**Background**
Pharmaceutical plants move material on carts between clean rooms, mostly by hand. A supplier of clean-room transport systems needs a low mobile robot that drives under a cart, lifts it and carries it away. The supplier adds its own fleet control and services the robots on site.

**Goals**
- Carry 600 kg, with its centre up to 850 mm above the floor and within 100 mm of the cart's middle.
- Pass under the cart with at least 20 mm to spare, then raise it at least 30 mm within 5 s.
- Let the cart keep its heading while the robot turns beneath it.
- Travel at 1.2 m/s loaded. Stop at 1 m/s² with every wheel on the floor. Cross 5 mm sills.
- Run 8 hours on a charge and recharge without help.
- Let one technician change the battery on site, and push a dead robot away by hand.

**Constraints**
- Carts: up to 1,000 mm square, underside 405 mm above the floor. The legs leave 800 mm between them on each side and a free circle of 1,130 mm about the middle. A code is fixed under the middle; stations have floor codes.
- Charging station: 48 V, two contacts one above the other, 23 mm apart, their middle 73 mm above the floor, and a magnet 41 mm above that.
- Robot mass: at most 200 kg.
- Clean rooms: surfaces that can be wiped down, no fans, grease kept inside, no gap into the lift wider than 8 mm.
- Safety: ISO 3691-4, with emergency stops at both ends.
- Volume: 200 a year.
- Making cost: at most €15,000, bought parts included.

## Design

**1. What the cart and the load fix**

The cart leaves 405 mm of height. I set the deck pads at 380 mm lowered and 440 mm raised: 25 mm to drive under, 35 mm of lift. The body is 650 mm wide and 950 mm long.

I estimate the robot at 150 kg, so 750 kg moves. With the load 100 mm off centre towards a corner, one quarter of the chassis carries 42% of it: 2.5 kN, plus 0.4 kN of robot. Braking at 1 m/s² adds 600 × 1 × 0.85 / 0.4 / 2 = 0.64 kN. Each quarter must therefore take 3.5 kN.

**2. Keeping the drive wheels pressed down**

Two driven wheels in the middle let the robot spin on the spot; four castors steady it. Two simpler layouts fail:
- *All six wheels on a rigid frame.* Over a 5 mm hollow the frame hangs on its castors and the drive wheels lose their grip.
- *Drive wheels pressed down by springs.* Stopping 750 kg at 1 m/s² takes 750 N. At a friction of 0.4 the springs must press with 1.9 kN, but the empty robot weighs only 1.5 kN and would rise off its castors.

So the load itself presses the wheels down. On each side a rocker joins the drive wheel to the rear castor, and a lever joins the front castor to the top of the wheel's hub through a rubber buffer. The chassis stands on their four pins. With arms of 200 and 145 mm, each pin passes 145/345 = 42% of its load to the wheel. A 1 m/s² stop then asks a friction of 1 / (0.42 × 9.81) = 0.24, or about 0.27 with the brakes' reaction on the arms. The worst castor, with its wheels trailing towards the pin, carries 200/325 = 62% of 3.5 kN, about 220 kg. With 40 more from 2 mm of twist in the floor, that is 260 of its rated 300.

The 25 mm pins are hardened 42CrMo4. The rear ones also hold the drive wheel, which stands 51 mm outside the middle of the rocker's boss and carries 1.95 kN. That bends them at the cheek with 3.5 × 29 + 1.95 × 51 = 201 N·m. The weakest section is the keeper's slot beside it: 183 N·m / 1,160 mm³ = 158 MPa.

**3. Wheel drive**

A 2.4 N·m servo motor through 20:1 gives 44 N·m after losses, and 150 rpm, which is 1.57 m/s on a 200 mm wheel. An even 0.5 m/s² ramp needs 375 N plus rolling drag; two wheels give 880 N. For sills the drives may reach 70 N·m, within the reducer's 90. The reducer's own taper roller bearings carry the wheel.

**4. Lifting in 103 mm of height**

Between the lift's base and the lowered platform there are 103 mm. An upright ball screw needs 60 mm of stroke, 51 mm of nut and 22 mm of bearing, or 133 mm. The screws therefore lie flat and work four straight-line linkages, with long links of 160 mm and short ones of 80 mm. They swing from 20 to 46 degrees, and 39 mm of nut travel gives 60 mm of lift.

- **Force.** The deck meets the cart 25 mm up, with the links at 30 degrees. There 6.2 kN of load and deck needs 6.2 × cot 30° = 10.7 kN on the nuts. The motor, at 1.22 N·m through 20:1 and a 5 mm lead at 70%, gives 21.5 kN.
- **Links.** While lifting, the worst corner carries 3.2 kN, or 1.6 kN a link. At the middle hole that is 1.6 kN × 80 mm × cos 30° / 1,160 mm³ = 96 MPa of bending in S355 plate.
- **One motor.** Four motors would need four drives and brakes, and software to hold the deck level. The cost aim decides for one motor, with shafts and two bevel boxes.
- **Jamming.** One motor can put its whole force on one stuck screw. A coupling before each bevel box slips at 12 N·m: 2π × 12 / 0.005 × 0.855 = 12.9 kN, below the 15 kN of the screw's bearings.

**5. Turning the deck under the load**

A crossed roller bearing sits on the platform. The load's offset and a 1 m/s² stop tilt it with 0.9 kN·m, an equivalent load of at most 5.9 + 2 × 0.9 / 0.1475 = 18 kN against 76.8 kN static. A ring gear of 120 teeth and a pinion of 20 turn the deck with up to 100 N·m. A 1 m square cart has about 100 kg·m², so it reaches 35 degrees/s in 0.6 s.

Nothing electric rides on the deck, so it needs no slip ring. The camera that reads the cart's code stands on the platform and looks up through two windows.

**6. Closing the lift at every height**

Two rolled shroud sides and two flat aprons hang from the platform. Fully raised, the sides still reach 11 mm into the top cover, with 4 mm round them. Each apron overlaps a fixed wall by 13 mm, or by 1 mm at a notch in the front one. Gears, screws and grease stay behind them.

**7. Materials and processes for 200 a year**

- **Chassis, rockers, levers:** laser-cut S235 and S355, welded. A casting would need patterns and gain nothing here. The four lift seats are faced in one plane after welding, and the pin holes reamed in line.
- **Platform and lift base:** aluminium 6061 plate. The platform weighs about 5.3 kg; in steel it would weigh 15.5.
- **End shells:** vacuum-formed ABS. Both ends share one outline, so one tool makes 400 shells a year and the router cuts the different openings. An injection tool of this size would weigh on the cost aim.
- **Side and top covers:** bent or flat aluminium, powder coated.
- **Deck and aprons:** stainless steel, because they are knocked and wiped.
- **Wheel:** sand-cast iron core with a moulded polyurethane tread, keyed by two grooves and twelve holes.
- **Pins and pinion:** turned 42CrMo4, hardened; the pinion is hobbed.
- **Bought:** motors, reducers, bevel boxes, couplings, ball screws, bearings, castors, battery, drives, scanners, cameras, safety controller.

**8. Supply, sensing and cables**

A 48 V, 32 Ah pack holds 1,536 Wh. At an estimated mean of 176 W it lasts 8.7 hours. Two copper bars at the rear take the charger. They stay dead until a sensor sees the charger's magnet and the wheels stand still.

A safety scanner looks forward and a small lidar looks back. Cables run along both sides of the lift drive, under guards where the shafts cross. The platform's four cables reach the chassis in one level loop.

**9. Order of assembly**

1. Weld and face the chassis; weld rockers and levers; coat them.
2. Fit motors and wheels to the rockers; pin rockers and levers to the chassis; fit the castors.
3. Fit drives, battery, and bulkheads with their electrics.
4. Build the lift on its base. Run every top seat down onto its bottom seat, then clamp the screws' keyless hubs: that levels the corners. Bolt the lift down.
5. Fit the platform with its turn drive, then walls, aprons and shroud.
6. Fit scanner, camera and dock stand; close shells and covers; fit the deck.

**10. Service**

The rear shell comes off from outside. Behind it the dock stand lifts away, and the battery slides out with the robot on its wheels. Two dowels bring the lidar back to its place. On a dead robot, the rear stop screws are turned down to raise the drive wheels, and it rolls on its castors.

**11. Check against the brief**

- 600 kg, 850 mm high, 100 mm off centre: the static sums hold, with 260 of 300 kg on a castor and 96 of 355 MPa in the links. Fatigue at the welds and the pins' slots isn't shown yet and has to be worked out before release; to be tested.
- Passing under, 20 mm: met, 25 mm less 0.5 where the servo halts.
- Raising 30 mm in 5 s: met, 34.5 mm in 3.1 s.
- Cart keeps its heading: met, up to 35 degrees/s and one turn each way.
- Room between the legs: 663 mm over the switch knob and screw heads, in 800. Turning circle: 1,026 mm over the stop buttons, in 1,130. Both are met without the corner scanners, and to be checked again with them.
- Cart and floor codes: met, one camera for each.
- 1.2 m/s: met, 1.57.
- Stop at 1 m/s²: with the load off towards a corner, the lightest quarter keeps 0.08 × 5.9 + 0.37 = 0.84 kN. Each m/s² takes 0.64 from it, and 0.13 by the brakes' reaction, so I estimate that on a flat floor a castor lifts at 1.1. At 1 the quarter keeps only 0.84 − 0.64 − 0.13 = 0.07 kN, and 2 mm of twist in the floor moves 0.4 kN between two castors through the buffers, so on an uneven floor one may lift sooner. If power fails, the spring brakes stop it at 1.25, and one may lift. So this is not met yet: pins set farther apart, softer buffers and weaker spring brakes must be settled together by calculation before release, as softer buffers alone would have to be six times softer; both stops to be tested, on uneven floor too.
- 5 mm sill: with a centred load the castors ask 60 to 65 N·m a wheel, of 70. With the load 100 mm forward they ask 85 to 90, so from rest this is missed and the sill must be taken rolling. Starting against it would use up the reducer's 90 N·m and ask a friction of about 0.7, so I ask the buyer: may the robot back off for a run-up?
- 8 hours: not shown. The 8.7 are estimated for a full new pack, and 8 hours already take 92% of it. The pack's size must be checked against its ageing and a measured mean; to be tested.
- Contact position: met, bars 23 mm apart with their middle at 73 mm, and the magnet's sensor at 114. Charging unaided: provided for; to be tested.
- Battery change and pushing by hand: provided for; to be tried by one technician.
- 200 kg: met on the estimate of 150; to be weighed.
- Clean room: no fan, and gaps into the lift of about 6 mm at most, at the aprons' corners when fully raised; wiping and particles to be tested.
- Emergency stops: met, one in front and two behind.
- ISO 3691-4: missed for now, on two counts; the rest is to be assessed. The flanks are unwatched and there is no contact bumper; 0.3 m/s in reverse and at the corners in a spin is not enough. Two safety scanners at opposite corners must watch all round, in place of the front one and the lidar. To see along the flanks they have to stand out past them, so their room over the castors and among the cart's legs has to be worked out. The lowered deck stops 31 mm above the top cover, and the turntable 25 mm, which is room for a finger but not a hand. Pressure-sensitive strips on the cover, under the deck's rim at every angle it turns to, must stop and reverse the lift. The deck's corners swing out to 390 mm from the middle, while the cover ends at 304 mm on each side. So how much of the cover, and of the sloping shoulders beside it, the strips must take, how thick they may be in that gap and how far the lift runs on before it stops have to be worked out.
- 200 a year: processes chosen for it.
- €15,000: not costed; a priced parts list is needed before release. The single lift motor and the shared shell tool serve it.

The model that follows still lacks the corner scanners and the strips. I hold back its release until both are in and the open points above are settled; the sill waits for the buyer's answer.

design.py (build123d, millimetres) builds the pieces and their assembly, and ends with product, the parts list, where each made piece names the folder of its shop programs. Its other words: bodies: what moves as one, the first standing still; joins: how the copies of a body hold; joints: a tree, each at 0 in the pose drawn; stops: copies that meet at the end of a range; loops: pins that close a linkage; couples: gears, screws, belts and cables; rolls: how it runs on the floor; cables: drawn only; order: each copy with the way it comes from, and how far; show: about six seconds of the product at work; along: threaded on before the wire is fixed; bends: pressed aside as the other moves; carries: the load of its use; yearly: how many are made in a year; spec: the ratings, loads, sizes and flows of such a product; drives: what moves each axis; tools: tool points with their payload. Part 1 of 5:

FILE: design.py
"""Lifting cart-transport robot, 600 kg class: two driven wheels and four castors on rockers and levers, a four-linkage lift and a turning deck.

x runs along the wheel axle, the front is +y, and the deck is raised.
"""

import math
from functools import cache

from build123d import *


# ---------------------------------------------------------------- skin
BODY_W = 650
BODY_L = 950
CLEARANCE = 25
COVER_Z, COVER_T = 283, 2  # underside and thickness of the top cover
SHOULDER, SHOULDER_R = 20, 6  # chamfer round the top, and its lower blend
SEAM_Y, SEAM_GAP = 320, 0.5  # joint between end shells and side covers
SHELL_T, RIM_GAP = 3, 0.3  # the shells' trimmed rims stand clear of the top cover
NOSE_ARCS = ((30, 15), (880, 29), (55, 87))  # blend, crown and corner of each end: radius, heading at its end
RECESS_W, RECESS_Z, RECESS_DEPTH = 168, (150, 234), 4  # sunk panel in each nose
LAMP_OUTLINE, LAMP_R = ((255, 235), (156, 231), (143, 220), (170, 188), (237, 192)), 3.5
LAMP_AT = (200, 212)
LAMP_FLANGE, LAMP_POSTS, LAMP_DEPTH = (146, 60, 2), 130, 20  # behind the shell
LAMP_POST, LENS_PLAY, LENS_DRAFT = (6, 2.4, 12), 1, 1.5  # post: tip, pilot hole, its depth
BUTTON_AT, BUTTON_HOLE, COLLAR_D, COLLAR_T = (172, 76), 22.3, 60, 1  # IEC 60947-5-1 22 mm mounting hole
BUTTON_PLATE = (100, 80, 2)  # doubles the shell behind a button
REAR_SLOT_W, REAR_SLOT_Z, REAR_SLOT_BACK, SCOOP_R = 410, (142, 173), 412, 1100
FRONT_SLOT_W, FRONT_SLOT_Z, FRONT_SLOT_BACK = 620, (123, 166), 362
GRILLE, GRILLE_X = (120, 32, 4), 218  # sound outlets in the back of the front slot
SCANNER, SCANNER_HEAD = (106, 110, 54), (96, 53)  # body; optics, which hang below it
LIDAR, LIDAR_HEAD = (40, 53, 26), (34, 28)
DOCK, DOCK_Z, DOCK_SCREWS = (124, 61, 20), 73, (98, 36)  # charging contact block
BAR, BAR_PITCH, BAR_SCREWS, BAR_POCKET = (70, 16, 8), 23, 44, 9
POST, POST_HOLE = (8, 12, 2), 8.2  # carries the current through the block: shank, flange, flange thickness
BAR_ROOM, DOCK_SINK = (BAR[0] + 0.4, BAR[1] + 0.4, 3.2), (10, 6)
WINDOW, WINDOW_AT, PANE = (44, 18), (-20, 92), (58, 32, 2)
OPENING_R, TONGUE = 277, (90, 240)  # round opening in the top cover; its tongues' width and reach
WELL_R, WELL_T = 292, 2
RELEASE_AT, RELEASE_HOLE = (268, -288), 16  # button on the top cover
ISOLATOR_AT = (-255, 222)  # knob on the right side cover
SIDE_T, SIDE_FLANGE_X, SIDE_SCREW_Y, SIDE_SCREW_Z = 2, 282, 291, (70, 225)
TOP_SCREW_X, TOP_SCREW_Y = (-220, 0, 220), 320
FOOT_BLOCK, FOOT_BLOCK_X = (20, 14, 12), 76  # bonded into each shell, which rests on them: width, reach, height
WING_Y = 334  # each end shell is screwed from outside to an angle bracket behind each of its wings
ANGLE, ANGLE_NUT_Z, ANGLE_SCREWS = (24, 64, 2), 40, 12  # angle bracket: width, height, thickness
TOP_BLOCK, TOP_BLOCK_SCREW, TOP_BOSS = (20, 42, 13), 34, 9
BLOCK_WALL, BLOCK_BOSS, BLOCK_DRAFT, BLOCK_R = 2.5, 10, 0.6, 1
SHROUD_R, APRON_Y, APRON_Z, SHROUD_T = 273, 188, (294, 367), 1.5
SHROUD_Z, SHROUD_SCREW_A = (274, APRON_Z[1]), (-30, 0, 30)  # fully raised, its round sides still reach 11 into the top cover
APRON_X, APRON_NOTCH, WELL_GAP = 197, (-64, 52, 12), 2
APRON_FLANGE, APRON_SCREW_Y = 38, (156, 170)  # each end is bent back and screwed to the platform
# A black wall stands on the lift base close behind each apron. Fully raised, the apron still overlaps it by 13, so no slot opens for a finger.
WALL_T, WALL_PLAY, WALL_EDGE = 4, 1.5, (277, 255, 202)  # lower edge over the cable loop, over the links, and of its two legs
WALL_LEG, WELL_POST, WELL_POST_X, WALL_SCREW_Z = 18, (12, 20, 100), 95, (210, 226)
WALL_X, WALL_Y = APRON_X - SHROUD_T - WALL_PLAY, APRON_Y - SHROUD_T - WALL_PLAY
DISC_R, DISC_T = 270, 6
SIGHT_D, SIGHT_GLASS = 60, (76, 2)
DECK_W, DECK_Z, TUBE, TUBE_WALL = 520, 376, 30, 1.5
DECK_L = 580
TRAY_T, TRAY_SETBACK, CAP_T, PAD, PAD_R, PAD_Y = 1.5, 6, 2, (26, 250, 4), 5, 150
TRAY_KEY_HOLE = 20  # for the deck screws and their key
BEAM_W, BEAM_T = 50, 3
EDGE_BREAK = 0.3  # on the cut edges of sheet that a hand meets; left undrawn

# ---------------------------------------------------------------- chassis
BASE_T, BASE_INSET = 5, 5
BASE_TOP = CLEARANCE + BASE_T
WHEEL_BAY, CASTOR_BAY_D, FLOOR_SIGHT = (207, 170), 140, (62, 96)
WEB_X, WEB_T, WEB_TOP = 115, 6, 142
WEB_NOSE = ((420, 45), (385, 100), (340, WEB_TOP))
WEB_WINDOWS, WEB_WINDOW_H, WEB_KEY_HOLE = ((122, 76), (268, 56)), 60, 12  # each window: place, length
MOTOR_BAY = (96, 50)  # notch in each web: width, floor
RIB_Y, RIB_T, RIB_WINDOW = 56, 4, (176, 72)
CHEEK, CHEEK_T = ((165, BASE_TOP), (235, BASE_TOP), (235, 115), (215, WEB_TOP), (100, WEB_TOP), (100, 125)), 8
BED_X, BED_Y, BED_L, BED_T, BED_EAR = 200, 145, 140, 8, (236, 80)  # outer edge, middle, length, thickness as faced; reach and length of its ear
BED_TOP = WEB_TOP + BED_T
BULKHEAD_Y, BULKHEAD_T, BULKHEAD_FLANGE = 305, 2, 28
PORTAL_X, PORTAL_TOP = 286, 150  # opening for castors and rockers
GROMMET_D, GROMMET_AT = 40, ((-63, 168), (0, 168), (63, 168))
BULKHEAD_FOOT_X = (294, 308)
TIE_Y = (310, 325)  # across the webs, at each pair of castors

# ---------------------------------------------------------------- running gear
WHEEL_D, WHEEL_W, TRACK, TREAD_CROWN = 200, 50, 540, 1
AXLE_Z = WHEEL_D / 2
CORE_D, RIM_T, WHEEL_WEB, WHEEL_HUB, CORE_DRAFT = 184, 7, (6, 14), (84, 2, 15), 3  # web and hub from the wheel's middle plane
WHEEL_PILOT, WHEEL_FACE, WHEEL_PCD, WHEEL_BORE = 70, 5, 52, 24
RIM_GROOVE, RIM_GROOVE_Z, RIM_KEY, RIM_KEYS = (3, 2), 18, (6, 4), 12  # the tread fills two grooves (width, depth) and a ring of holes (diameter, depth)
# On each side a rocker joins the drive wheel to the rear castor, and a lever joins the front castor to the top of the wheel's hub, through a rubber buffer.
# The chassis stands on their four pins. Each pin passes 42% of its load to the drive wheel, so the wheels keep that share of the weight wherever the load stands.
# The rated load is 600 kg at a height of 850, with its centre within 100 of the deck's. No castor then lifts below 1.6 m/s2 (2.6 with the load centred),
# against 1 in a protective stop and 1.25 from the spring brakes. These ask a friction of 0.27 and 0.35, and a 5 mm sill from rest 0.48.
# The buffers take up twist in floor and frame: 2 mm moves 40 kg between two castors, and none bears over 300 kg. Beyond all that, rubber stops catch the chassis on its castors.
ROCKER_X, ROCKER_T, ROCKER_HUB_R, ROCKER_R = 222, 10, 66, 6
ROCKER_SWING, STOP_SWING = 2.5, (2, 1.5)  # with the drive wheel up; with the front or the rear castor up
PIVOT_Y, PIVOT_Z, PIVOT_D, PIVOT_HEAD = 200, 70, 25, (34, 4)
BOSS_X, BOSS_L, BOSS_D, PIVOT_BUSH = 196, 46, 42, (28, 16.5, 35, 1.5)  # bush: seat, length, flange, flange thickness
END_FLOAT, SHIM = 0.3, (35, 0.5)  # the float is set with DIN 988 shim rings under the pin's head
CHEEK_X = BOSS_X - PIVOT_BUSH[3] - END_FLOAT - CHEEK_T
PIVOT_HEAD_X = BOSS_X + BOSS_L + PIVOT_BUSH[3] + END_FLOAT + SHIM[1]
KEEPER, KEEPER_DEPTH, KEEPER_SCREWS, PIVOT_END_X = (60, 22, 5), 4, 38, WEB_X - 1  # DIN 15058 axle holder, on the cheek, so that no weld sets the float
KEEPER_SLOT = (CHEEK_X - KEEPER[2] / 2 - PIVOT_HEAD_X, KEEPER[2] + 0.2, PIVOT_D / 2 - KEEPER_DEPTH - 0.1)  # in the pin: place, width, floor
CASTOR_X, CASTOR_Y, CASTOR_H, CASTOR_PLATE, CASTOR_HOLES = 215, 345, 100, (90, 5), 70
CASTOR_D, CASTOR_TRAIL, CASTOR_TYRE, CASTOR_GAP, CASTOR_PAD_T = 80, 20, 22, 12, 8
CASTOR_PAD_TOP = CASTOR_H + CASTOR_PAD_T
CASTOR_ARM = ((165, 120), (235, 120), (290, 142), (320, 142), (355, 120), (355, CASTOR_PAD_TOP), (294, CASTOR_PAD_TOP), (284, 84), (222, 40), (178, 40))
ROCKER_LAND = (95, 130)  # lies flat under a bed pad's ear at the end of the swing
BUFFER, BUFFER_STUD, BUFFER_X, BUFFER_PRESS = (40, 30), (8, 23, 2), 216, 0.5  # stud: thread, length, its plate
BUFFER_PAD, HUB_SEAT_Z = 46, 168
LEVER_TIP_Z = HUB_SEAT_Z + 2 * CASTOR_PAD_T + BUFFER[1] - BUFFER_PRESS
LEVER_NECK = ((83, 97), (28, LEVER_TIP_Z), (-BUFFER_PAD / 2, LEVER_TIP_Z), (-BUFFER_PAD / 2, 226), (45, 236), (ROCKER_LAND[0], 152))
STOP_AT, STOP_BUFFER, STOP_SCREW, STOP_NUT = (200, 318), (30, 8), (10, 30, 30, 5), (16, 5)  # over each castor; screw: thread, length, across flats, head
STOP_PAD, STOP_PAD_Z, STOP_GUSSET = (95, 36, 10), 127, ((0, 0), (46, 0), (46, -8), (12, -60), (0, -60))
HUB_PILOT, HUB_FLANGE, HUB_PCD, HUB_ADAPTER = 90, (124, 10), 108, 22  # wheel reducer
# servo motors: frame, pilot, bolt circle, screw, shaft, shaft length, then the lengths of stator, brake and encoder
WHEEL_MOTOR = (80, 70, 90, 6, 19, 30, 88, 35, 22)
LIFT_MOTOR = (60, 50, 70, 5, 14, 26, 105, 32, 20)
TURN_MOTOR = (60, 50, 70, 5, 14, 26, 76, 32, 20)
MOTOR_FLANGE, PLUG, PLUG_PITCH = 8, (14, 30, 16), 24
CLAMP_WALL, CLAMP_AT = 10, (4, 4.5, 13)  # a reducer's clamp hub; its screw's seat, offset from the shaft and height
WHEEL_RATIO, LIFT_RATIO, TURN_RATIO = 20, 20, 20

# ---------------------------------------------------------------- lift
STROKE, LINK, LINK_ANGLE = 60, 80, 46  # the long links are twice LINK; angle when raised
LINK_W, LINK_T, PIN_D, LINK_BUSH = 32, 8, 15, (17, 9, 23, 1)
RUN, RISE = LINK * math.cos(math.radians(LINK_ANGLE)), LINK * math.sin(math.radians(LINK_ANGLE))
NUT_TRAVEL = math.sqrt((2 * LINK) ** 2 - (2 * RISE - STROKE) ** 2) - 2 * RUN
LIFT_X, LIFT_Y, LIFT_BASE_T, GEARBOX = 150, 110, 8, 60
LIFT_BASE_TOP = BED_TOP + LIFT_BASE_T
LIFT_Z = LIFT_BASE_TOP + GEARBOX / 2  # axis of screws and shafts
LIFT_BASE_Y, LIFT_BASE_X, LIFT_BASE_BRIDGE = 289, (86, 214), 84
BED_SCREWS, BED_DOWEL = ((130, BED_Y), (170, BED_Y)), (LIFT_X, BED_Y)
GEARBOX_SCREWS, SHAFT_D, SHAFT_OUT, LIFT_STAGE = 44, 12, 16, 48
COUPLING, COUPLING_HUB = (30, 33), 11  # the shafts end at an Oldham disc, which comes out sideways when a hub is slid back
COUPLING_DISC, SHAFT_END, SHAFT_GAP = COUPLING[1] - 2 * COUPLING_HUB, GEARBOX / 2 + SHAFT_OUT, 2
SLIP_PACK = (45, 16)  # linings, disc spring and nut of a slip coupling, between its Oldham disc and the bevel box
SLIP_X = LIFT_X - GEARBOX / 2 - 1 - SLIP_PACK[1] - COUPLING[1] / 2  # middle of that disc
SHAFT_KEY, SHAFT_KEY_DEPTH, CROSS_KEY_L = 4, 2.5, 28  # DIN 6885 on a shaft of 12
SCREW_D, LEAD, JOURNAL_D, LOCK_NUT = 20, 5, 15, 8
SCREW_Y = (SHAFT_END + COUPLING_DISC - LIFT_Y, -41.5, -33, -11, 189)  # from the seat's pivot: drive end, lock thread, journal, shoulder, far end
BALL_NUT, NUT_FLANGE, NUT_PCD = (36, 41), (58, 44, 10), 47  # DIN 69051 nut 20 x 5
THRUST_BEARING = (JOURNAL_D, 35, 22)  # pair of 760202; a screw pulls 4.3 kN with the rated load centred, and 12.9 kN if it jams alone and its coupling slips
THRUST_LAND, SEAT_RELIEF = 24, (30, 1)  # across the inner ring; the seat's floor is sunk clear of it, and bears on the outer ring only
SEAT_W, SEAT_Y, SEAT_TOP, SEAT_BORE, SEAT_SCREWS = 46, (-38, 18), 24, 22, (32, 38)
STOP_TUBE, STOP_SOCKET, STOP_GAP = (28, 22), 5, 0.1
BLOCK = (64, 30, 48)
PIN_COLLAR, PIN_PLAY, PRESS = (22, 2), 0.04, 0.03
SIDE_PLAY = 0.1
SHORT_X = SEAT_W / 2 + PIN_COLLAR[1] + SIDE_PLAY + LINK_BUSH[3]  # inner face of a short link
LONG_X = SHORT_X + LINK_T + SIDE_PLAY + LINK_BUSH[3]
CLIP_T, CLIP_GROOVE, PIN_TIP = 1, {15: 14.3, 12: 11.5}, 2  # DIN 471
BORE_CLIP = (37, 1.5, 1.6)  # DIN 472 35: groove, thickness, groove width
ROLLER, ROLLER_X = (12, 32, 10), 44.5  # ball bearing 6201
RAIL, RAIL_X, RAIL_SCREWS = (14, 84), 51, 68
TOP_SEAT, TOP_SEAT_FOOT, TOP_SEAT_SCREWS = (68, 52, 30), 24, 34
SENSOR_D, SENSOR_L, SENSOR_BRACKET_X, SENSOR_FOOT = 8, 50, 224, (60, 30)
GUARD_X, GUARD_L, GUARD_H, GUARD_T = (31, 89.5, 112), 72, 12, 1.5  # over the cables, under a cross shaft: tip, step and heel
GUARD_SCREWS = ((102, 26), (102, -26))
PLATFORM_Z, PLATFORM_T, PLATFORM_Y = 321, 12, WALL_Y - WALL_T - 3
PLATFORM_TOP = PLATFORM_Z + PLATFORM_T
PLATFORM_RELIEF = (73, 108, 1)  # under the turning ring of the bearing

# ---------------------------------------------------------------- deck turn
SLEW, SLEW_TRACK, SLEW_PCD = (90, 210, 25), 147.5, (112, 187)  # crossed roller bearing RU148
MODULE, GEAR_TEETH, PINION_TEETH, BACKLASH = 2, 120, 20, 0.1
GEAR_BORE, GEAR_H, GEAR_SPIGOT = 160, 20, 8
GEAR_Z = PLATFORM_TOP + SLEW[2] - GEAR_SPIGOT
PINION_Y = MODULE * (GEAR_TEETH + PINION_TEETH) / 2
PINION_W, PINION_HUB, PINION_BORE, KEY = 17, (32, 13), 16, (5, 25)
TURN_STAGE, TURN_NOSE = 75, 14  # the nose holds the output bearing, close under the pinion
BEAM_Y = SLEW_PCD[1] / 2 * math.sin(math.radians(45))
CUP_H, CUP_WALL, CUP_FLOOR, CUP_LIP, CUP_HOLE, CUP_PRESS = 22, 4, 4, (96, 2), 24, 0.08
HOME_AT, HOME_FLAG_H, SENSOR_GAP = (-80, -150), 4, 1.5  # the flag is the head of a steel screw under the turntable

# ---------------------------------------------------------------- electrics
BATTERY, BATTERY_SCREWS, BATTERY_SOCKET = (220, 315, 108), 200, (60, 62, 90)  # socket: x, width, height of its face
BATTERY_NOSE, BATTERY_NOSE_PLAY = (120, 8, 12), 0.6  # under the top of the rear rib's window
BATTERY_Y = -RIB_Y - RIB_T - 1 - BATTERY[1] / 2
BATTERY_SCREW_Y = BATTERY_Y - BATTERY[1] / 2 - 10
DRIVE, DRIVE_X, DRIVE_Y, DRIVE_SCREWS = (33, 116, 76), (-66, -22, 22, 66), 235, 128
FLOOR_CAMERA, FLOOR_CAMERA_SCREWS, FLOOR_CAMERA_Z, FLOOR_CAMERA_SOCKET = (56, 56, 42), 72, 100, (-16, 12)  # from that height it sees 80 x 120 of the floor
CAMERA_BRACKET, CAMERA_BRACKET_FEET, FLOOR_SIGHT_D = (58, 90, 2), ((42, 30), (42, -30)), 42  # shelf: width, length, sheet
DECK_CAMERA, DECK_CAMERA_SCREWS = (44, 44, 24), 32
DEPTH_CAMERA, DEPTH_CAMERA_SCREWS, CAMERA_STAND_Y = (70, 24, 24), 45, 442
STAND_T, STAND_FOOT, STAND_SCREW_BACK = 3, 27, 17
SCANNER_STAND_W, SCANNER_SCREWS, TRAY_SCREW_X, SLOT_T = 170, (80, 32), 70, 2
DOCK_STAND_W, DOCK_FOOT, DOCK_EARS, DOCK_NECK_Z, DOCK_SENSOR_Z, LIDAR_SCREWS = 224, 50, (256, 16), 128, 114, 30
DOCK_FOOT_SCREWS, DOCK_FOOT_DOWELS = (80, 26, 28), (240, 0, 20)  # patterns, and their distance behind the face; the dowels stand clear of the battery's way
DOCK_SLOT_L = 8  # one dowel stands in a round hole; the other in a slot that points at it, which takes up 1 either way in their distance
SOCKET_D, SCANNER_SOCKETS, PLUG_HOLE = 13, 17, 17  # M12 sockets, and the way for their plugs through a stand
SOUNDER_X, SOUNDER_D, ANTENNA_Z = 186, 38, 248
TIE_MOUNT, TIE_LOOP = (18, 4), (11, 10.5)  # base and its height; the loop's bore and the height of its middle
LOOM_X, LOOM_TIES_Y = -65, (30, -110)
CLIP, CLIP_BEND, CLIP_SCREW_X, CLIP_END = (15, 12, 1.4), 1, 15.5, 21.5  # P-clip: bore, width, band
# The platform's cables reach the chassis in one level loop, between a clip under the platform and a clip on the front bulkhead at half the stroke
LOOP_CLIP_X, LOOP_BEND_X, HANGER_Y = -46, 10, PINION_Y + TURN_MOTOR[0] / 2
LOOP_SCREW_Z = PLATFORM_Z - ANGLE_NUT_Z - STROKE / 2
# on the bulkheads: centre x and z, case, screw pattern
COMPUTER = ((-185, 222), (130, 92, 46), (144, 60))
SAFETY = ((160, 222), (96, 90, 44), (110, 60))
RADIO = ((258, 218), (48, 70, 26), (0, 84))
CONVERTER = ((-190, 215), (130, 96, 36), (144, 60))
CONTACTOR = ((160, 215), (54, 54, 62), (0, 68))
FUSE = ((235, 215), (30, 70, 30), (0, 84))
CHOPPER = ((286, 210), (44, 84, 40), (0, 96))
# on the back of the dock stand, likewise
CHARGE_FUSE = ((84, 74), (24, 44, 22), (0, 58))
CHARGE_RELAY = ((-84, 74), (34, 44, 32), (0, 58))
# the maker's boards: centre x and z, size, screw pattern, thickness
POWER_BOARD = ((0, 232), (210, 80), (200, 70), 2.4)
CONTROL_BOARD = ((0, 232), (150, 80), (140, 70), 1.6)
LAMP_BOARD, BOARD_T, STANDOFF = (140, 30), 1.6, 8

# ---------------------------------------------------------------- standard fasteners
PITCH = {3: 0.5, 4: 0.7, 5: 0.8, 6: 1, 8: 1.25, 10: 1.5}
TAP_DRILL = {3: 2.5, 4: 3.3, 5: 4.2, 6: 5, 8: 6.8, 10: 8.5}
CLEAR = {3: 3.4, 4: 4.5, 5: 5.5, 6: 6.6, 8: 9, 10: 11}
CAP_HEAD = {3: 5.5, 4: 7, 5: 8.5, 6: 10, 8: 13, 10: 16}
HEX_KEY = {3: 2.5, 4: 3, 5: 4, 6: 5, 8: 6, 10: 8}
CLINCH_HOLE, CLINCH_BODY = {4: 5.4, 5: 6.4}, {4: 7.9, 5: 8.7}
STANDOFF_HOLE, INSERT_HOLE, LEAD_IN = 4.2, 5, 0.5

LOW = (Align.CENTER, Align.CENTER, Align.MIN)
HIGH = (Align.CENTER, Align.CENTER, Align.MAX)
X, Y, Z = (1, 0, 0), (0, 1, 0), (0, 0, 1)
NX, NY, NZ = (-1, 0, 0), (0, -1, 0), (0, 0, -1)
BOTH = (1, -1)


# ================================================================ helpers
def sin(degrees):
    return math.sin(math.radians(degrees))


def cos(degrees):
    return math.cos(math.radians(degrees))


def aim(at, z_dir, x_dir=None):
    """The place at a point whose z looks along z_dir."""
    return Location(Plane(at, x_dir=x_dir or (Y if abs(z_dir[0]) == 1 else X), z_dir=z_dir))


def ring_of(diameter, count, start=0):
    return [(diameter / 2 * cos(start + 360 * k / count), diameter / 2 * sin(start + 360 * k / count)) for k in range(count)]


def grid_of(width, length, x=0, y=0):
    """The corners of a rectangle, or the ends of a line if one side is 0."""
    return list(dict.fromkeys((x + i * width / 2, y + j * length / 2) for i in BOTH for j in BOTH))


def grid_x(width):
    return width / 2, -width / 2


def mirrored(points):
    """The points in all four quadrants."""
    return list(dict.fromkeys((i * x, j * y) for j in BOTH for i in BOTH for x, y in points))


def tapped_hole(d, depth):
    """A blind thread at each active location, drilled three pitches deeper."""
    Hole(d / 2, depth)
    Hole(TAP_DRILL[d] / 2, depth + 3 * PITCH[d])


def seat_bore(d, depth):
    """A flat-bottomed bore with a lead-in, at each active location."""
    Hole(d / 2, depth)
    Cone(d / 2, d / 2 + LEAD_IN, LEAD_IN, align=HIGH, mode=Mode.SUBTRACT)


def sunk_hole(d):
    """Clearance and countersink for ISO 10642."""
    CounterSinkHole(CLEAR[d] / 2, 1.12 * d, counter_sink_angle=90)


def outline(points, mode=Mode.ADD):
    """A polygon that faces up, whichever way its points run."""
    area = sum(a[0] * b[1] - a[1] * b[0] for a, b in zip(points, [*points[1:], points[0]]))
    return Polygon(*(points if area > 0 else points[::-1]), align=None, mode=mode)


def turned(*profile):
    """A solid of revolution about z through (diameter, z) points."""
    with BuildPart() as part:
        with BuildSketch(Plane.XZ):
            outline([(d / 2, z) for d, z in profile])
        revolve(axis=Axis.Z)
    return part.part


def folded(points, thickness, radius):
    """Section of bent sheet: points run along its outside, and the metal lies to their left."""
    path = [Vector(p) for p in points]
    ways = [(b - a).normalized() for a, b in zip(path, path[1:])]
    left = [Vector(-w.Y, w.X) for w in [ways[0], *ways, ways[-1]]]
    other = [p + (m + n) * (thickness / (1 + m.dot(n))) for p, m, n in zip(path, left, left[1:])]
    with BuildSketch() as section:
        outline([(p.X, p.Y) for p in path + other[::-1]])
        for p, q, a, b in zip(path[1:], other[1:], ways, ways[1:]):
            outer, inner = (p, q) if a.cross(b).Z > 0 else (q, p)
            fillet(section.vertices().sort_by_distance(outer)[0], radius + thickness)
            fillet(section.vertices().sort_by_distance(inner)[0], radius)
    return section.sketch


def gear_outline(teeth):
    """Involute teeth of 20 degrees, the first on +x."""
    pitch = MODULE * teeth / 2
    base, tip, root = pitch * cos(20), pitch + MODULE, pitch - 1.25 * MODULE

    def involute(r):
        roll = math.sqrt(max(r * r - base * base, 0)) / base
        return math.degrees(roll - math.atan(roll))

    def flank(r, side, k):
        half = 90 / teeth - math.degrees(BACKLASH / 2 / pitch) + involute(pitch) - involute(r)
        return r * cos(360 * k / teeth + side * half), r * sin(360 * k / teeth + side * half)

    radii = (max(root, base), pitch, tip)
    with BuildLine() as tooth:
        for side in BOTH:
            ThreePointArc(*[flank(r, side, 0) for r in radii])
            if root < base:
                Line(flank(root, side, 0), flank(base, side, 0))
        Line(flank(tip, -1, 0), flank(tip, 1, 0))
        Line(flank(root, 1, 0), flank(root, -1, 1))
    return Face(Wire([edge.rotate(Axis.Z, 360 * k / teeth) for k in range(teeth) for edge in tooth.edges()]))


def nose_layout():
    """Half width of the flat nose and centre of the crown, such that the straight wings beyond the arcs end on the seam at the body's width."""
    x, y, heading, centres = 0, BODY_L / 2, 0, []
    for radius, end in NOSE_ARCS:
        centres.append((x - radius * sin(heading), y - radius * cos(heading)))
        x, y, heading = centres[-1][0] + radius * sin(end), centres[-1][1] + radius * cos(end), end
    nose = BODY_W / 2 - x - (y - SEAM_Y) * cos(heading) / sin(heading)
    return nose, (nose + centres[1][0], centres[1][1])


NOSE, CROWN_CENTRE = nose_layout()
CROWN_R, WING_ANGLE = NOSE_ARCS[1][0], NOSE_ARCS[2][1]


def crown_angle(x):
    return math.degrees(math.asin((abs(x) - CROWN_CENTRE[0]) / CROWN_R))


def on_crown(x, z):
    """The place on the front shell's crowned face at x and z: its z looks outward, its y up."""
    a, side = crown_angle(x), math.copysign(1, x)
    return aim((x, CROWN_CENTRE[1] + CROWN_R * cos(a), z), (side * sin(a), cos(a), 0), (-cos(a), side * sin(a), 0))


def on_wall(x, z):
    """The place on the front shell's flat nose, or on a wing if x is the body's half width: its y looks outward."""
    if abs(x) < NOSE:
        return Pos(x, BODY_L / 2, z)
    side = math.copysign(1, x)
    return Pos(x - side * (WING_Y - SEAM_Y) * cos(WING_ANGLE) / sin(WING_ANGLE), WING_Y, z) * Rot(0, 0, -side * WING_ANGLE)


ENDS = (Rot(0, 0, 0), Rot(0, 0, 180))  # front, rear
FOOT_BLOCKS = [end * on_wall(x, BASE_TOP) for end in ENDS for x in grid_x(2 * FOOT_BLOCK_X)]
TOP_BLOCKS = [end * on_wall(x, COVER_Z) for end in ENDS for x in (-BODY_W / 2, 0, BODY_W / 2)]
TOP_SCREW = Pos(0, -TOP_BLOCK_SCREW, 0)
WING_ANGLES = [end * on_wall(x, BASE_TOP) * Pos(0, -SHELL_T, 0) for end in ENDS for x in grid_x(BODY_W)]
HANGER = Pos(LOOP_CLIP_X, HANGER_Y, PLATFORM_Z) * Rot(0, 180, 0)
ANGLE_FACE, ANGLE_FEET = aim((0, 0, ANGLE_NUT_Z), Y, Z), grid_of(ANGLE_SCREWS, 0, 0, -STAND_SCREW_BACK)
WING_SCREWS = [angle * ANGLE_FACE * Pos(0, 0, SHELL_T) for angle in WING_ANGLES]
WING_FEET, HANGER_FEET = ([tuple((angle * Pos(x, y)).position)[:2] for angle in angles for x, y in ANGLE_FEET] for angles in (WING_ANGLES, [HANGER]))
BULKHEAD_TOP_SCREWS = [(x, end * TOP_SCREW_Y) for end in BOTH for x in TOP_SCREW_X]
TOP_SCREWS = [tuple((place * TOP_SCREW).position)[:2] for place in TOP_BLOCKS] + BULKHEAD_TOP_SCREWS
SCANNER_STAND_Y = FRONT_SLOT_BACK - SLOT_T  # its face, which carries scanner and slot tray
DOCK_STAND_Y = BODY_L / 2 - DOCK[2]
LIDAR_Y = BODY_L / 2 - RECESS_DEPTH - 1 - LIDAR[1]
DOCK_FEET, DOCK_DOWELS = (grid_of(width, length, 0, back - DOCK_STAND_Y) for width, length, back in (DOCK_FOOT_SCREWS, DOCK_FOOT_DOWELS))
CHARGE_SCREWS = [p for at, _, ears in (CHARGE_FUSE, CHARGE_RELAY) for p in grid_of(*ears, *at)]
STAND_SCREWS = [
    *grid_of(2 * TRAY_SCREW_X, 0, 0, SCANNER_STAND_Y - STAND_SCREW_BACK),
    *grid_of(DEPTH_CAMERA_SCREWS, 0, WINDOW_AT[0], CAMERA_STAND_Y - STAND_SCREW_BACK),
    *grid_of(BATTERY_SCREWS, 0, 0, BATTERY_SCREW_Y),
    *DOCK_FEET,
]
PANEL_SCREWS = mirrored([(x, SIDE_SCREW_Y) for x in BULKHEAD_FOOT_X])
CASE_SCREWS = [p for x in DRIVE_X for p in grid_of(0, DRIVE_SCREWS, x, DRIVE_Y)]
CASTOR_AT = mirrored([(CASTOR_X, CASTOR_Y)])
RAIL_Y = 2 * RUN + NUT_TRAVEL / 2  # from the seat's pivot
SEAT_FEET = grid_of(*SEAT_SCREWS, 0, sum(SEAT_Y) / 2)
RAIL_FEET = grid_of(2 * RAIL_X, RAIL_SCREWS, 0, RAIL_Y)
GEARBOX_FEET = [p for x in (0, LIFT_X, -LIFT_X) for p in grid_of(GEARBOX_SCREWS, GEARBOX_SCREWS, x)]
WELL_POST_AT = mirrored([(WELL_POST_X, WALL_Y - WALL_T - WELL_POST[1] / 2)])
LIFT_BASE_FEET = GEARBOX_FEET + mirrored([(LIFT_X + x, LIFT_Y + y) for x, y in SEAT_FEET + RAIL_FEET]) + WELL_POST_AT
SENSOR_FEET = [p for s in BOTH for p in grid_of(0, SENSOR_FOOT[1], s * (SENSOR_BRACKET_X + STAND_SCREW_BACK), s * (LIFT_Y + RAIL_Y))]  # front right and rear left
TOP_SEAT_HOLES = mirrored(grid_of(0, TOP_SEAT_SCREWS, LIFT_X, LIFT_Y))
DOWELS = [BED_DOWEL, (-BED_DOWEL[0], -BED_DOWEL[1])]
SHROUD_SCREW_Z = PLATFORM_Z + PLATFORM_T / 2


# ================================================================ skin
@cache
def end_plan(inset=0, back=SEAM_Y):
    """Plan of the front end from y = back forward, inset from the outside."""
    with BuildSketch() as plan:
        with BuildLine():
            run, heading = Line((0, BODY_L / 2 - inset), (NOSE, BODY_L / 2 - inset)), 0
            for radius, end in NOSE_ARCS:
                run, heading = JernArc(run @ 1, run % 1, radius - inset, heading - end), end
            run = PolarLine(run @ 1, ((run @ 1).Y - back) / sin(heading), -heading)
            Polyline(run @ 1, (0, back), (0, BODY_L / 2 - inset))
        make_face()
        mirror(about=Plane.YZ)
    return plan.sketch


def body_plan(inset):
    with BuildSketch() as plan:
        with Locations(*ENDS):
            add(end_plan(inset))
        Rectangle(end_plan(inset).bounding_box().size.X, 2 * SEAM_Y)
    return plan.sketch


@cache
def end_form(inset=0, low=CLEARANCE, high=COVER_Z, back=SEAM_Y):
    """The solid under an end shell's outside, or under a face inset from it, with shoulder and sunk panel."""
    slant = inset * (math.sqrt(2) - 1)
    knee = COVER_Z - SHOULDER - slant
    with BuildPart() as form:
        with BuildSketch(Plane.XY.offset(low)):
            add(end_plan(inset, back - 40))
        extrude(amount=high - low)
        chamfer(form.faces().sort_by(Axis.Z)[-1].edges().sort_by(Axis.Y)[1:], high - knee)
        fillet(form.edges().filter_by_position(Axis.Z, knee - 0.01, knee + 0.01), SHOULDER_R - inset)
        split(bisect_by=Plane.XZ.offset(-back), keep=Keep.BOTTOM)
        with BuildSketch(Plane.XZ.offset(inset - BODY_L / 2)):
            with Locations((0, sum(RECESS_Z) / 2)):
                RectangleRounded(RECESS_W + 2 * slant, RECESS_Z[1] - RECESS_Z[0] + 2 * slant, 8 + slant)
        extrude(amount=RECESS_DEPTH, taper=45, mode=Mode.SUBTRACT)
    return form.part


def lamp_window():
    with BuildSketch() as window:
        outline(LAMP_OUTLINE)
        fillet(window.vertices(), LAMP_R)
    return window.sketch


def front_openings():
    """Scanner slot with the scanner's notch, camera window and lamps, seen along the robot."""
    low, high = FRONT_SLOT_Z
    with BuildSketch() as cut:
        with Locations((0, (low + high) / 2)):
            Rectangle(FRONT_SLOT_W, high - low)
        with Locations((0, high)):
            Rectangle(SCANNER[0] + 4, SCANNER[2] + 3, align=(Align.CENTER, Align.MIN))
        fillet(cut.vertices().filter_by(lambda v: abs(v.X) > NOSE), 8)
        fillet(cut.vertices().group_by(Axis.Y)[-1], 3.5)
        with Locations(WINDOW_AT):
            SlotOverall(*WINDOW)
        add([lamp_window(), Rot(0, 180, 0) * lamp_window()])
    return cut.sketch


def rear_openings():
    """Lidar slot with the lidar's notch, opening for the contact block, and lamps."""
    low, high = REAR_SLOT_Z
    with BuildSketch() as cut:
        with Locations((0, (low + high) / 2)):
            SlotOverall(REAR_SLOT_W, high - low)
        with Locations((0, high)):
            Rectangle(LIDAR[0] + 3, LIDAR[2] + 3, align=(Align.CENTER, Align.MIN))
        fillet(cut.vertices().group_by(Axis.Y)[-1], 3.5)
        with Locations((0, DOCK_Z)):
            RectangleRounded(DOCK[0] + 2, DOCK[1] + 2, 4)
        add([lamp_window(), Rot(0, 180, 0) * lamp_window()])
    return cut.sketch


def end_shell(openings):
    """Both shells come off one forming tool, and are routed differently."""
    with BuildPart() as shell:
        add(end_form(high=COVER_Z - RIM_GAP))
        add(end_form(SHELL_T), mode=Mode.SUBTRACT)
        with BuildSketch(Plane.XZ.offset(-BODY_L / 2)):
            add(openings)
        extrude(amount=BODY_L / 2 - FRONT_SLOT_BACK, mode=Mode.SUBTRACT)
        with Locations(*[on_crown(side * BUTTON_AT[0], BUTTON_AT[1]) for side in BOTH]):
            Hole(BUTTON_HOLE / 2, 3 * SHELL_T)
        with Locations(*WING_SCREWS[:2]):
            Hole(CLEAR[5] / 2, 2 * SHELL_T)
    return shell.part


def make_front_shell():
    return end_shell(front_openings())


def make_rear_shell():
    return end_shell(rear_openings())


def insert_hole(place, depth):
    """Tapered, from its mouth along the place's z."""
    mouth = INSERT_HOLE / 2 + 0.03
    with Locations(place):
        Cone(mouth, mouth - depth * sin(BLOCK_DRAFT), depth, align=LOW, mode=Mode.SUBTRACT)


def make_foot_block():
    """A bonding pad, and a rib that rests on the base plate."""
    width, reach, height = FOOT_BLOCK
    with BuildPart() as block:
        with BuildSketch():
            with Locations((0, -SHELL_T)):
                Rectangle(width, BLOCK_WALL, align=(Align.CENTER, Align.MAX))
                Rectangle(BLOCK_WALL, reach, align=(Align.CENTER, Align.MAX))
            fillet(vertices().filter_by(lambda v: abs(abs(v.X) - BLOCK_WALL / 2) < 0.01), BLOCK_R)
        extrude(amount=height)
        draft(block.faces().sort_by(Axis.Z)[1:-1], Plane.XY, BLOCK_DRAFT)
    return block.part


SHOULDER_INSIDE = SHOULDER + SHELL_T * math.sqrt(2)  # where the inside of the shoulder meets the top cover


def make_top_block():
    """A strap whose slope is bonded under the shoulder, with a boss for an insert."""
    (width, reach, height), rim, t = TOP_BLOCK, SHOULDER_INSIDE, BLOCK_WALL
    slant = t * math.sqrt(2)
    with BuildPart() as block:
        with BuildSketch(Plane.YZ):
            outline([(-reach, 0), (-rim, 0), (height - rim, -height), (height - rim - slant, -height), (t - rim - slant, -t), (-reach, -t)])
            fillet(vertices().sort_by_distance((t - rim - slant, -t, 0))[0], BLOCK_R)
        extrude(amount=width / 2, both=True)
        with BuildSketch():
            with Locations(TOP_SCREW):
                Circle(BLOCK_BOSS / 2)
        extrude(amount=-TOP_BOSS, taper=BLOCK_DRAFT)
        fillet(block.edges().filter_by(GeomType.CIRCLE).filter_by_position(Axis.Z, -t - 0.01, -t + 0.01), BLOCK_R)
        with BuildSketch():
            Rectangle(width, 3 * reach)
        extrude(amount=-height, taper=BLOCK_DRAFT, mode=Mode.INTERSECT)
        insert_hole(TOP_SCREW * Rot(180, 0, 0), height)
    return block.part


def scoop(wall):
    """Half of the rear slot's room, from the middle: a round-backed groove on a long arc, which runs out at its outer end."""
    height = REAR_SLOT_Z[1] - REAR_SLOT_Z[0] + 2 * wall
    with BuildPart() as groove:
        with BuildSketch(Plane.YZ):
            with Locations((REAR_SLOT_BACK - wall + 60, sum(REAR_SLOT_Z) / 2)):
                SlotOverall(120, height)
        revolve(axis=Axis((0, REAR_SLOT_BACK + SCOOP_R, 0), Z), revolution_arc=15)
    return groove.part


def make_left_liner():
    start, length, height = LIDAR[0] / 2 + 3, REAR_SLOT_W / 2 - 10, REAR_SLOT_Z[1] - REAR_SLOT_Z[0] + 14
    with BuildPart() as liner:
        add(end_form(SHELL_T))
        add(end_form(SHELL_T + 2).cut(scoop(2)), mode=Mode.SUBTRACT)  # leaves the groove's wall and a bonding flange
        with Locations((start, SEAM_Y, sum(REAR_SLOT_Z) / 2)):
            Box(length, BODY_L, height, align=(Align.MIN, Align.MIN, Align.CENTER), mode=Mode.INTERSECT)
        add(scoop(0), mode=Mode.SUBTRACT)
    return liner.part


def make_right_liner():
    return mirror(make_left_liner(), about=Plane.YZ)


def crown_layer(outer, inner):
    """The layer between two depths under the crown, about a place on it."""
    with BuildPart() as layer:
        with BuildSketch(Plane.XZ):
            with Locations((0, -CROWN_R)):
                Circle(CROWN_R - outer)
                Circle(CROWN_R - inner, mode=Mode.SUBTRACT)
            Rectangle(200, 100, mode=Mode.INTERSECT)
        extrude(amount=50, both=True)
    return layer.part


def lens_prism(play, start, end):
    """The lamp's window, seen square to the crown; drafted from start toward end."""
    here = on_crown(*LAMP_AT).inverse()
    lean = SHELL_T / 2 * math.tan(math.radians(crown_angle(LAMP_AT[0])))  # the window is routed along the robot
    with BuildPart() as prism:
        with BuildSketch(Plane.XY.offset(start)):
            outline([((here * on_crown(x, z)).position.X - lean, z - LAMP_AT[1]) for x, z in LAMP_OUTLINE])
            offset(amount=-play, kind=Kind.INTERSECTION)
            fillet(vertices(), LAMP_R)
        extrude(amount=end - start, taper=LENS_DRAFT)
    return prism.part


def make_lens_a():
    """Diffusing lens: flush in the shell's window, with a bonding flange and two posts for the lamp board."""
    width, height, wall = LAMP_FLANGE
    post, pilot, depth = LAMP_POST
    length = LAMP_DEPTH - SHELL_T - wall - 1.5
    with BuildPart() as lens:
        with BuildSketch():
            RectangleRounded(width, height, 8)
        extrude(amount=-LAMP_DEPTH, taper=LENS_DRAFT)
        add(crown_layer(SHELL_T, SHELL_T + wall), mode=Mode.INTERSECT)
        add(lens_prism(LENS_PLAY, -2 * SHELL_T, 1) & crown_layer(0, SHELL_T))
        add(lens_prism(LENS_PLAY + wall, -3 * SHELL_T, 0) & crown_layer(wall, 3 * SHELL_T), mode=Mode.SUBTRACT)
        with Locations(*[(x, y, -LAMP_DEPTH) for x, y in grid_of(LAMP_POSTS, 0)]):
            Cone(post / 2, post / 2 + length * sin(LENS_DRAFT), length, align=LOW)
            Cone(pilot / 2, pilot / 2 - depth * sin(BLOCK_DRAFT), depth, align=LOW, mode=Mode.SUBTRACT)
    return lens.part


def make_lens_b():
    return mirror(make_lens_a(), about=Plane.YZ)


def make_lamp_board():
    with BuildPart() as board:
        with BuildSketch():
            RectangleRounded(*LAMP_BOARD, 3)
            with GridLocations(LAMP_POSTS, 0, 2, 1):
                Circle(1.6, mode=Mode.SUBTRACT)
        extrude(amount=BOARD_T)
    return board.part


BUTTON_PLATE_ANGLE = math.degrees(BUTTON_PLATE[0] / CROWN_R)


def make_button_plate():
    """Curved about z to the inside of the crown."""
    _, height, t = BUTTON_PLATE
    with BuildPart() as plate:
        with BuildSketch(Plane.XZ.rotated((0, 0, -BUTTON_PLATE_ANGLE / 2))):
            with Locations((CROWN_R - SHELL_T, 0)):
                Rectangle(t, height, align=(Align.MAX, Align.CENTER))
        revolve(axis=Axis.Z, revolution_arc=BUTTON_PLATE_ANGLE)
        with Locations(aim((CROWN_R, 0, 0), X)):
            Hole(BUTTON_HOLE / 2, 3 * SHELL_T)
    return plate.part


def make_pane():
    with BuildPart() as pane:
        with BuildSketch():
            SlotOverall(*PANE[:2])
        extrude(amount=PANE[2])
    return pane.part


def make_top_cover():
    with BuildPart() as cover:
        with BuildSketch():
            add(body_plan(SHOULDER + 1))
            Circle(OPENING_R, mode=Mode.SUBTRACT)
            with Locations(*[(0, end * (TONGUE[1] + 25)) for end in BOTH]):
                RectangleRounded(TONGUE[0], 50, 5)
            with Locations(*TOP_SCREWS):
                Circle(CLEAR[4] / 2, mode=Mode.SUBTRACT)
            with Locations(RELEASE_AT):
                Circle(RELEASE_HOLE / 2, mode=Mode.SUBTRACT)
        extrude(amount=COVER_T)
    return cover.part


def make_well_plate():
    """Closes the round opening in front of an apron."""
    with BuildPart() as plate:
        with BuildSketch():
            Circle(WELL_R)
            split(bisect_by=Plane.XZ.offset(-APRON_Y - WELL_GAP), keep=Keep.BOTTOM)
            fillet(vertices().group_by(Axis.Y)[0], 3)
        extrude(amount=WELL_T)
    return plate.part


def side_cover(holes):
    knee, top = (0, COVER_Z - SHOULDER), (-SHOULDER, COVER_Z)
    with BuildPart() as cover:
        with BuildSketch(Plane.XZ):
            add(folded([(0, CLEARANCE), knee, top, (SIDE_FLANGE_X - BODY_W / 2, COVER_Z)], SIDE_T, SHOULDER_R - SIDE_T))
        extrude(amount=SEAM_Y - SEAM_GAP, both=True)
        with BuildSketch(Plane.YZ):
            with Locations(*[(end * SIDE_SCREW_Y, z) for end in BOTH for z in SIDE_SCREW_Z]):
                Circle(CLEAR[4] / 2)
            for at in holes:
                with Locations(at):
                    Circle(BUTTON_HOLE / 2)
        extrude(amount=-SIDE_T, mode=Mode.SUBTRACT)
    return cover.part


def make_right_cover():
    return side_cover([ISOLATOR_AT])


def make_left_cover():
    return side_cover([])


def make_slot_tray():
    """Floor and back of the front slot."""
    floor, top = FRONT_SLOT_Z[0] - SLOT_T, FRONT_SLOT_Z[1] + SLOT_T + 5
    middle = sum(FRONT_SLOT_Z) / 2
    with BuildPart() as tray:
        with BuildSketch(Plane.YZ):
            add(folded([(SCANNER_STAND_Y, top), (SCANNER_STAND_Y, floor), (BODY_L / 2, floor)], SLOT_T, SLOT_T))
        extrude(amount=FRONT_SLOT_W / 2, both=True)
        with BuildSketch():
            add(end_plan(SHELL_T + 1))
            with Locations((0, SCANNER_STAND_Y + SCANNER[1] / 2 + 2)):
                Circle(SCANNER_HEAD[0] / 2 - 4, mode=Mode.SUBTRACT)
        extrude(amount=top, mode=Mode.INTERSECT)
        with BuildSketch(Plane.XZ.offset(-FRONT_SLOT_BACK)):
            with Locations((0, FRONT_SLOT_Z[1])):
                Rectangle(SCANNER[0] + 2, 20, align=(Align.CENTER, Align.MIN))
            with Locations(*grid_of(2 * TRAY_SCREW_X, 0, 0, middle)):
                Circle(CLEAR[4] / 2)
            with Locations(*grid_of(2 * SOUNDER_X, 0, 0, middle + 2)):
                Circle(12)
        extrude(amount=SLOT_T, mode=Mode.SUBTRACT)
    return tray.part


def make_slot_roof():
    with BuildPart() as roof:
        with BuildSketch():
            add(end_plan(SHELL_T + 1))
            with Locations((SCANNER[0] / 2 + 1, FRONT_SLOT_BACK)):
                Rectangle(FRONT_SLOT_W / 2 - SCANNER[0] / 2 - 1, BODY_L / 2 - FRONT_SLOT_BACK - SHELL_T - RECESS_DEPTH - 1, align=Align.MIN, mode=Mode.INTERSECT)
        extrude(amount=SLOT_T)
    return roof.part


def make_grille():
    width, height, depth = GRILLE
    with BuildPart() as grille:
        with BuildSketch():
            RectangleRounded(width, height, 4)
        extrude(amount=depth)
        with BuildSketch(Plane.XY.offset(depth)):
            RectangleRounded(width - 8, height - 8, 2)
        extrude(amount=1.5 - depth, mode=Mode.SUBTRACT)
        with BuildSketch():
            with GridLocations(0, 6, 1, 3):
                SlotOverall(width - 18, 2.5)
        extrude(amount=depth, mode=Mode.SUBTRACT)
    return grille.part


def make_contact_block():
    width, height, depth = DOCK
    with BuildPart() as block:
        with BuildSketch():
            RectangleRounded(width, height, 3)
        extrude(amount=-depth)
        with BuildSketch():
            with GridLocations(0, BAR_PITCH, 1, 2):
                RectangleRounded(*BAR_ROOM)
        extrude(amount=-BAR_POCKET, mode=Mode.SUBTRACT)
        with Locations(*grid_of(*DOCK_SCREWS)):
            CounterBoreHole(CLEAR[5] / 2, DOCK_SINK[0] / 2, DOCK_SINK[1])
        with Locations(*grid_of(BAR_SCREWS, BAR_PITCH)):
            Hole(POST_HOLE / 2)
    return block.part


def make_contact_post():
    """The cable's lug, this post and the bar are clamped metal on metal; the flange holds the bar in its pocket."""
    (shank, flange, t), length = POST, DOCK[2] - BAR_POCKET
    return turned((CLEAR[5], -t), (flange, -t), (flange, 0), (shank, 0), (shank, length - 0.3), (shank - 0.6, length), (CLEAR[5], length))


def make_contact_bar():
    with BuildPart() as bar:
        with BuildSketch():
            RectangleRounded(*BAR[:2], 3.5)
            with GridLocations(BAR_SCREWS, 0, 2, 1):
                Circle(5 / 2, mode=Mode.SUBTRACT)
        extrude(amount=BAR[2])
    return bar.part


# ================================================================ chassis
def make_base_plate():
    with BuildPart() as plate:
        with BuildSketch():
            add(body_plan(BASE_INSET))
            with Locations(*grid_of(2 * WHEEL_BAY[0] + 200, 0)):
                RectangleRounded(200, WHEEL_BAY[1], 10, mode=Mode.SUBTRACT)
            with Locations(*CASTOR_AT):
                Circle(CASTOR_BAY_D / 2, mode=Mode.SUBTRACT)
            with Locations(*grid_of(0, 140, 0, BATTERY_Y)):
                RectangleRounded(170, 110, 20, mode=Mode.SUBTRACT)  # closed by the battery
            RectangleRounded(*FLOOR_SIGHT, 5, mode=Mode.SUBTRACT)
            with Locations(*STAND_SCREWS):
                Circle(5 / 2, mode=Mode.SUBTRACT)
            with Locations(*DOCK_DOWELS):
                Circle(6 / 2, mode=Mode.SUBTRACT)
            with Locations(*CASE_SCREWS, *PANEL_SCREWS, *WING_FEET, *CAMERA_BRACKET_FEET):
                Circle(4 / 2, mode=Mode.SUBTRACT)
        extrude(amount=BASE_T)
    return plate.part


KEEPER_Z = PIVOT_Z + PIVOT_D / 2 - KEEPER_DEPTH + KEEPER[1] / 2
KEEPER_HOLES = grid_of(KEEPER_SCREWS, 0, PIVOT_Y, KEEPER_Z)

def make_web():
    half = [(WEB_NOSE[0][0], BASE_TOP), *WEB_NOSE]
    with BuildPart() as web:
        with BuildSketch():
            outline(half + [(-y, z) for y, z in half[::-1]])
            with Locations((0, MOTOR_BAY[1])):
                RectangleRounded(MOTOR_BAY[0], 200, 10, align=(Align.CENTER, Align.MIN), mode=Mode.SUBTRACT)
            for y, length in WEB_WINDOWS:
                with Locations(*grid_of(2 * y, 0, 0, (BASE_TOP + WEB_TOP) / 2)):
                    RectangleRounded(length, WEB_WINDOW_H, 15, mode=Mode.SUBTRACT)
            with Locations(*grid_of(2 * PIVOT_Y, 0, 0, PIVOT_Z)):
                Circle(PIVOT_D / 2, mode=Mode.SUBTRACT)
            with Locations(*[(end * y, z) for end in BOTH for y, z in KEEPER_HOLES]):
                Circle(WEB_KEY_HOLE / 2, mode=Mode.SUBTRACT)  # lets the keeper's screws and their driver through
        extrude(amount=WEB_T)
    return web.part


def make_rib():
    with BuildPart() as rib:
        with BuildSketch():
            Rectangle(2 * WEB_X, WEB_TOP - BASE_TOP)
            RectangleRounded(*RIB_WINDOW, 15, mode=Mode.SUBTRACT)
        extrude(amount=RIB_T)
    return rib.part


def make_cheek():
    """Takes the load from a bed pad to a pin."""
    with BuildPart() as cheek:
        with BuildSketch():
            outline(CHEEK)
            with Locations((PIVOT_Y, PIVOT_Z)):
                Circle(PIVOT_D / 2, mode=Mode.SUBTRACT)
            with Locations(*KEEPER_HOLES):
                Circle(6 / 2, mode=Mode.SUBTRACT)
        extrude(amount=CHEEK_T)
    return cheek.part


def make_bed_pad():
    """Carries a bottom seat of the lift. Its ear ends the swing of a rocker or lever."""
    with BuildPart() as pad:
        with BuildSketch() as flat:
            with Locations((WEB_X, 0)):
                for reach, length in ((BED_X, BED_L), BED_EAR):
                    Rectangle(reach - WEB_X, length, align=(Align.MIN, Align.CENTER))
            fillet(flat.vertices(), 5)
            with Locations(*[(x, y - BED_Y) for x, y in (*BED_SCREWS, BED_DOWEL)]):
                Circle(6 / 2, mode=Mode.SUBTRACT)
        extrude(amount=BED_T)
    return pad.part


def make_stop_pad():
    """Holds the stop screw over a castor, which is the origin."""
    with BuildPart() as pad:
        with BuildSketch():
            with Locations((WEB_X + WEB_T - STOP_AT[0], 0)):
                RectangleRounded(*STOP_PAD[:2], 3, align=(Align.MIN, Align.CENTER))
            Circle(STOP_SCREW[0] / 2, mode=Mode.SUBTRACT)
        extrude(amount=STOP_PAD[2])
    return pad.part


def make_stop_gusset():
    with BuildPart() as gusset:
        with BuildSketch():
            outline(STOP_GUSSET)
        extrude(amount=WEB_T)
    return gusset.part


def make_tie_bar():
    """Keeps the stops from folding the webs inward; the battery slides in under the rear one."""
    with BuildPart() as bar:
        Box(2 * WEB_X + WEB_T, TIE_Y[1] - TIE_Y[0], WEB_T, align=LOW)
    return bar.part


BULKHEAD_SIDE = BODY_W / 2 - SIDE_T  # outer face of the side flanges
BULKHEAD_EAR_X, BULKHEAD_EAR_Z = SIDE_FLANGE_X - 8, (BASE_TOP + 10, COVER_Z - SHOULDER - 10)  # reach of the top and side flanges


def bulkhead_holes(e):
    """(diameter, x, z) in the front (e = 1) or rear bulkhead, which is turned about z."""
    units, (at, _, pattern, _) = (((COMPUTER, SAFETY, RADIO), CONTROL_BOARD), ((CONVERTER, CONTACTOR, FUSE, CHOPPER), POWER_BOARD))[e < 0]
    holes = [(GROMMET_D, *p) for p in GROMMET_AT] + [(STANDOFF_HOLE, *p) for p in grid_of(*pattern, *at)]
    holes += [(CLINCH_HOLE[4], *p) for at, _, ears in units for p in grid_of(*ears, *at)] + [(CLINCH_HOLE[5], LOOP_CLIP_X, LOOP_SCREW_Z)] * (e > 0)
    return [(d, e * x, z) for d, x, z in holes]
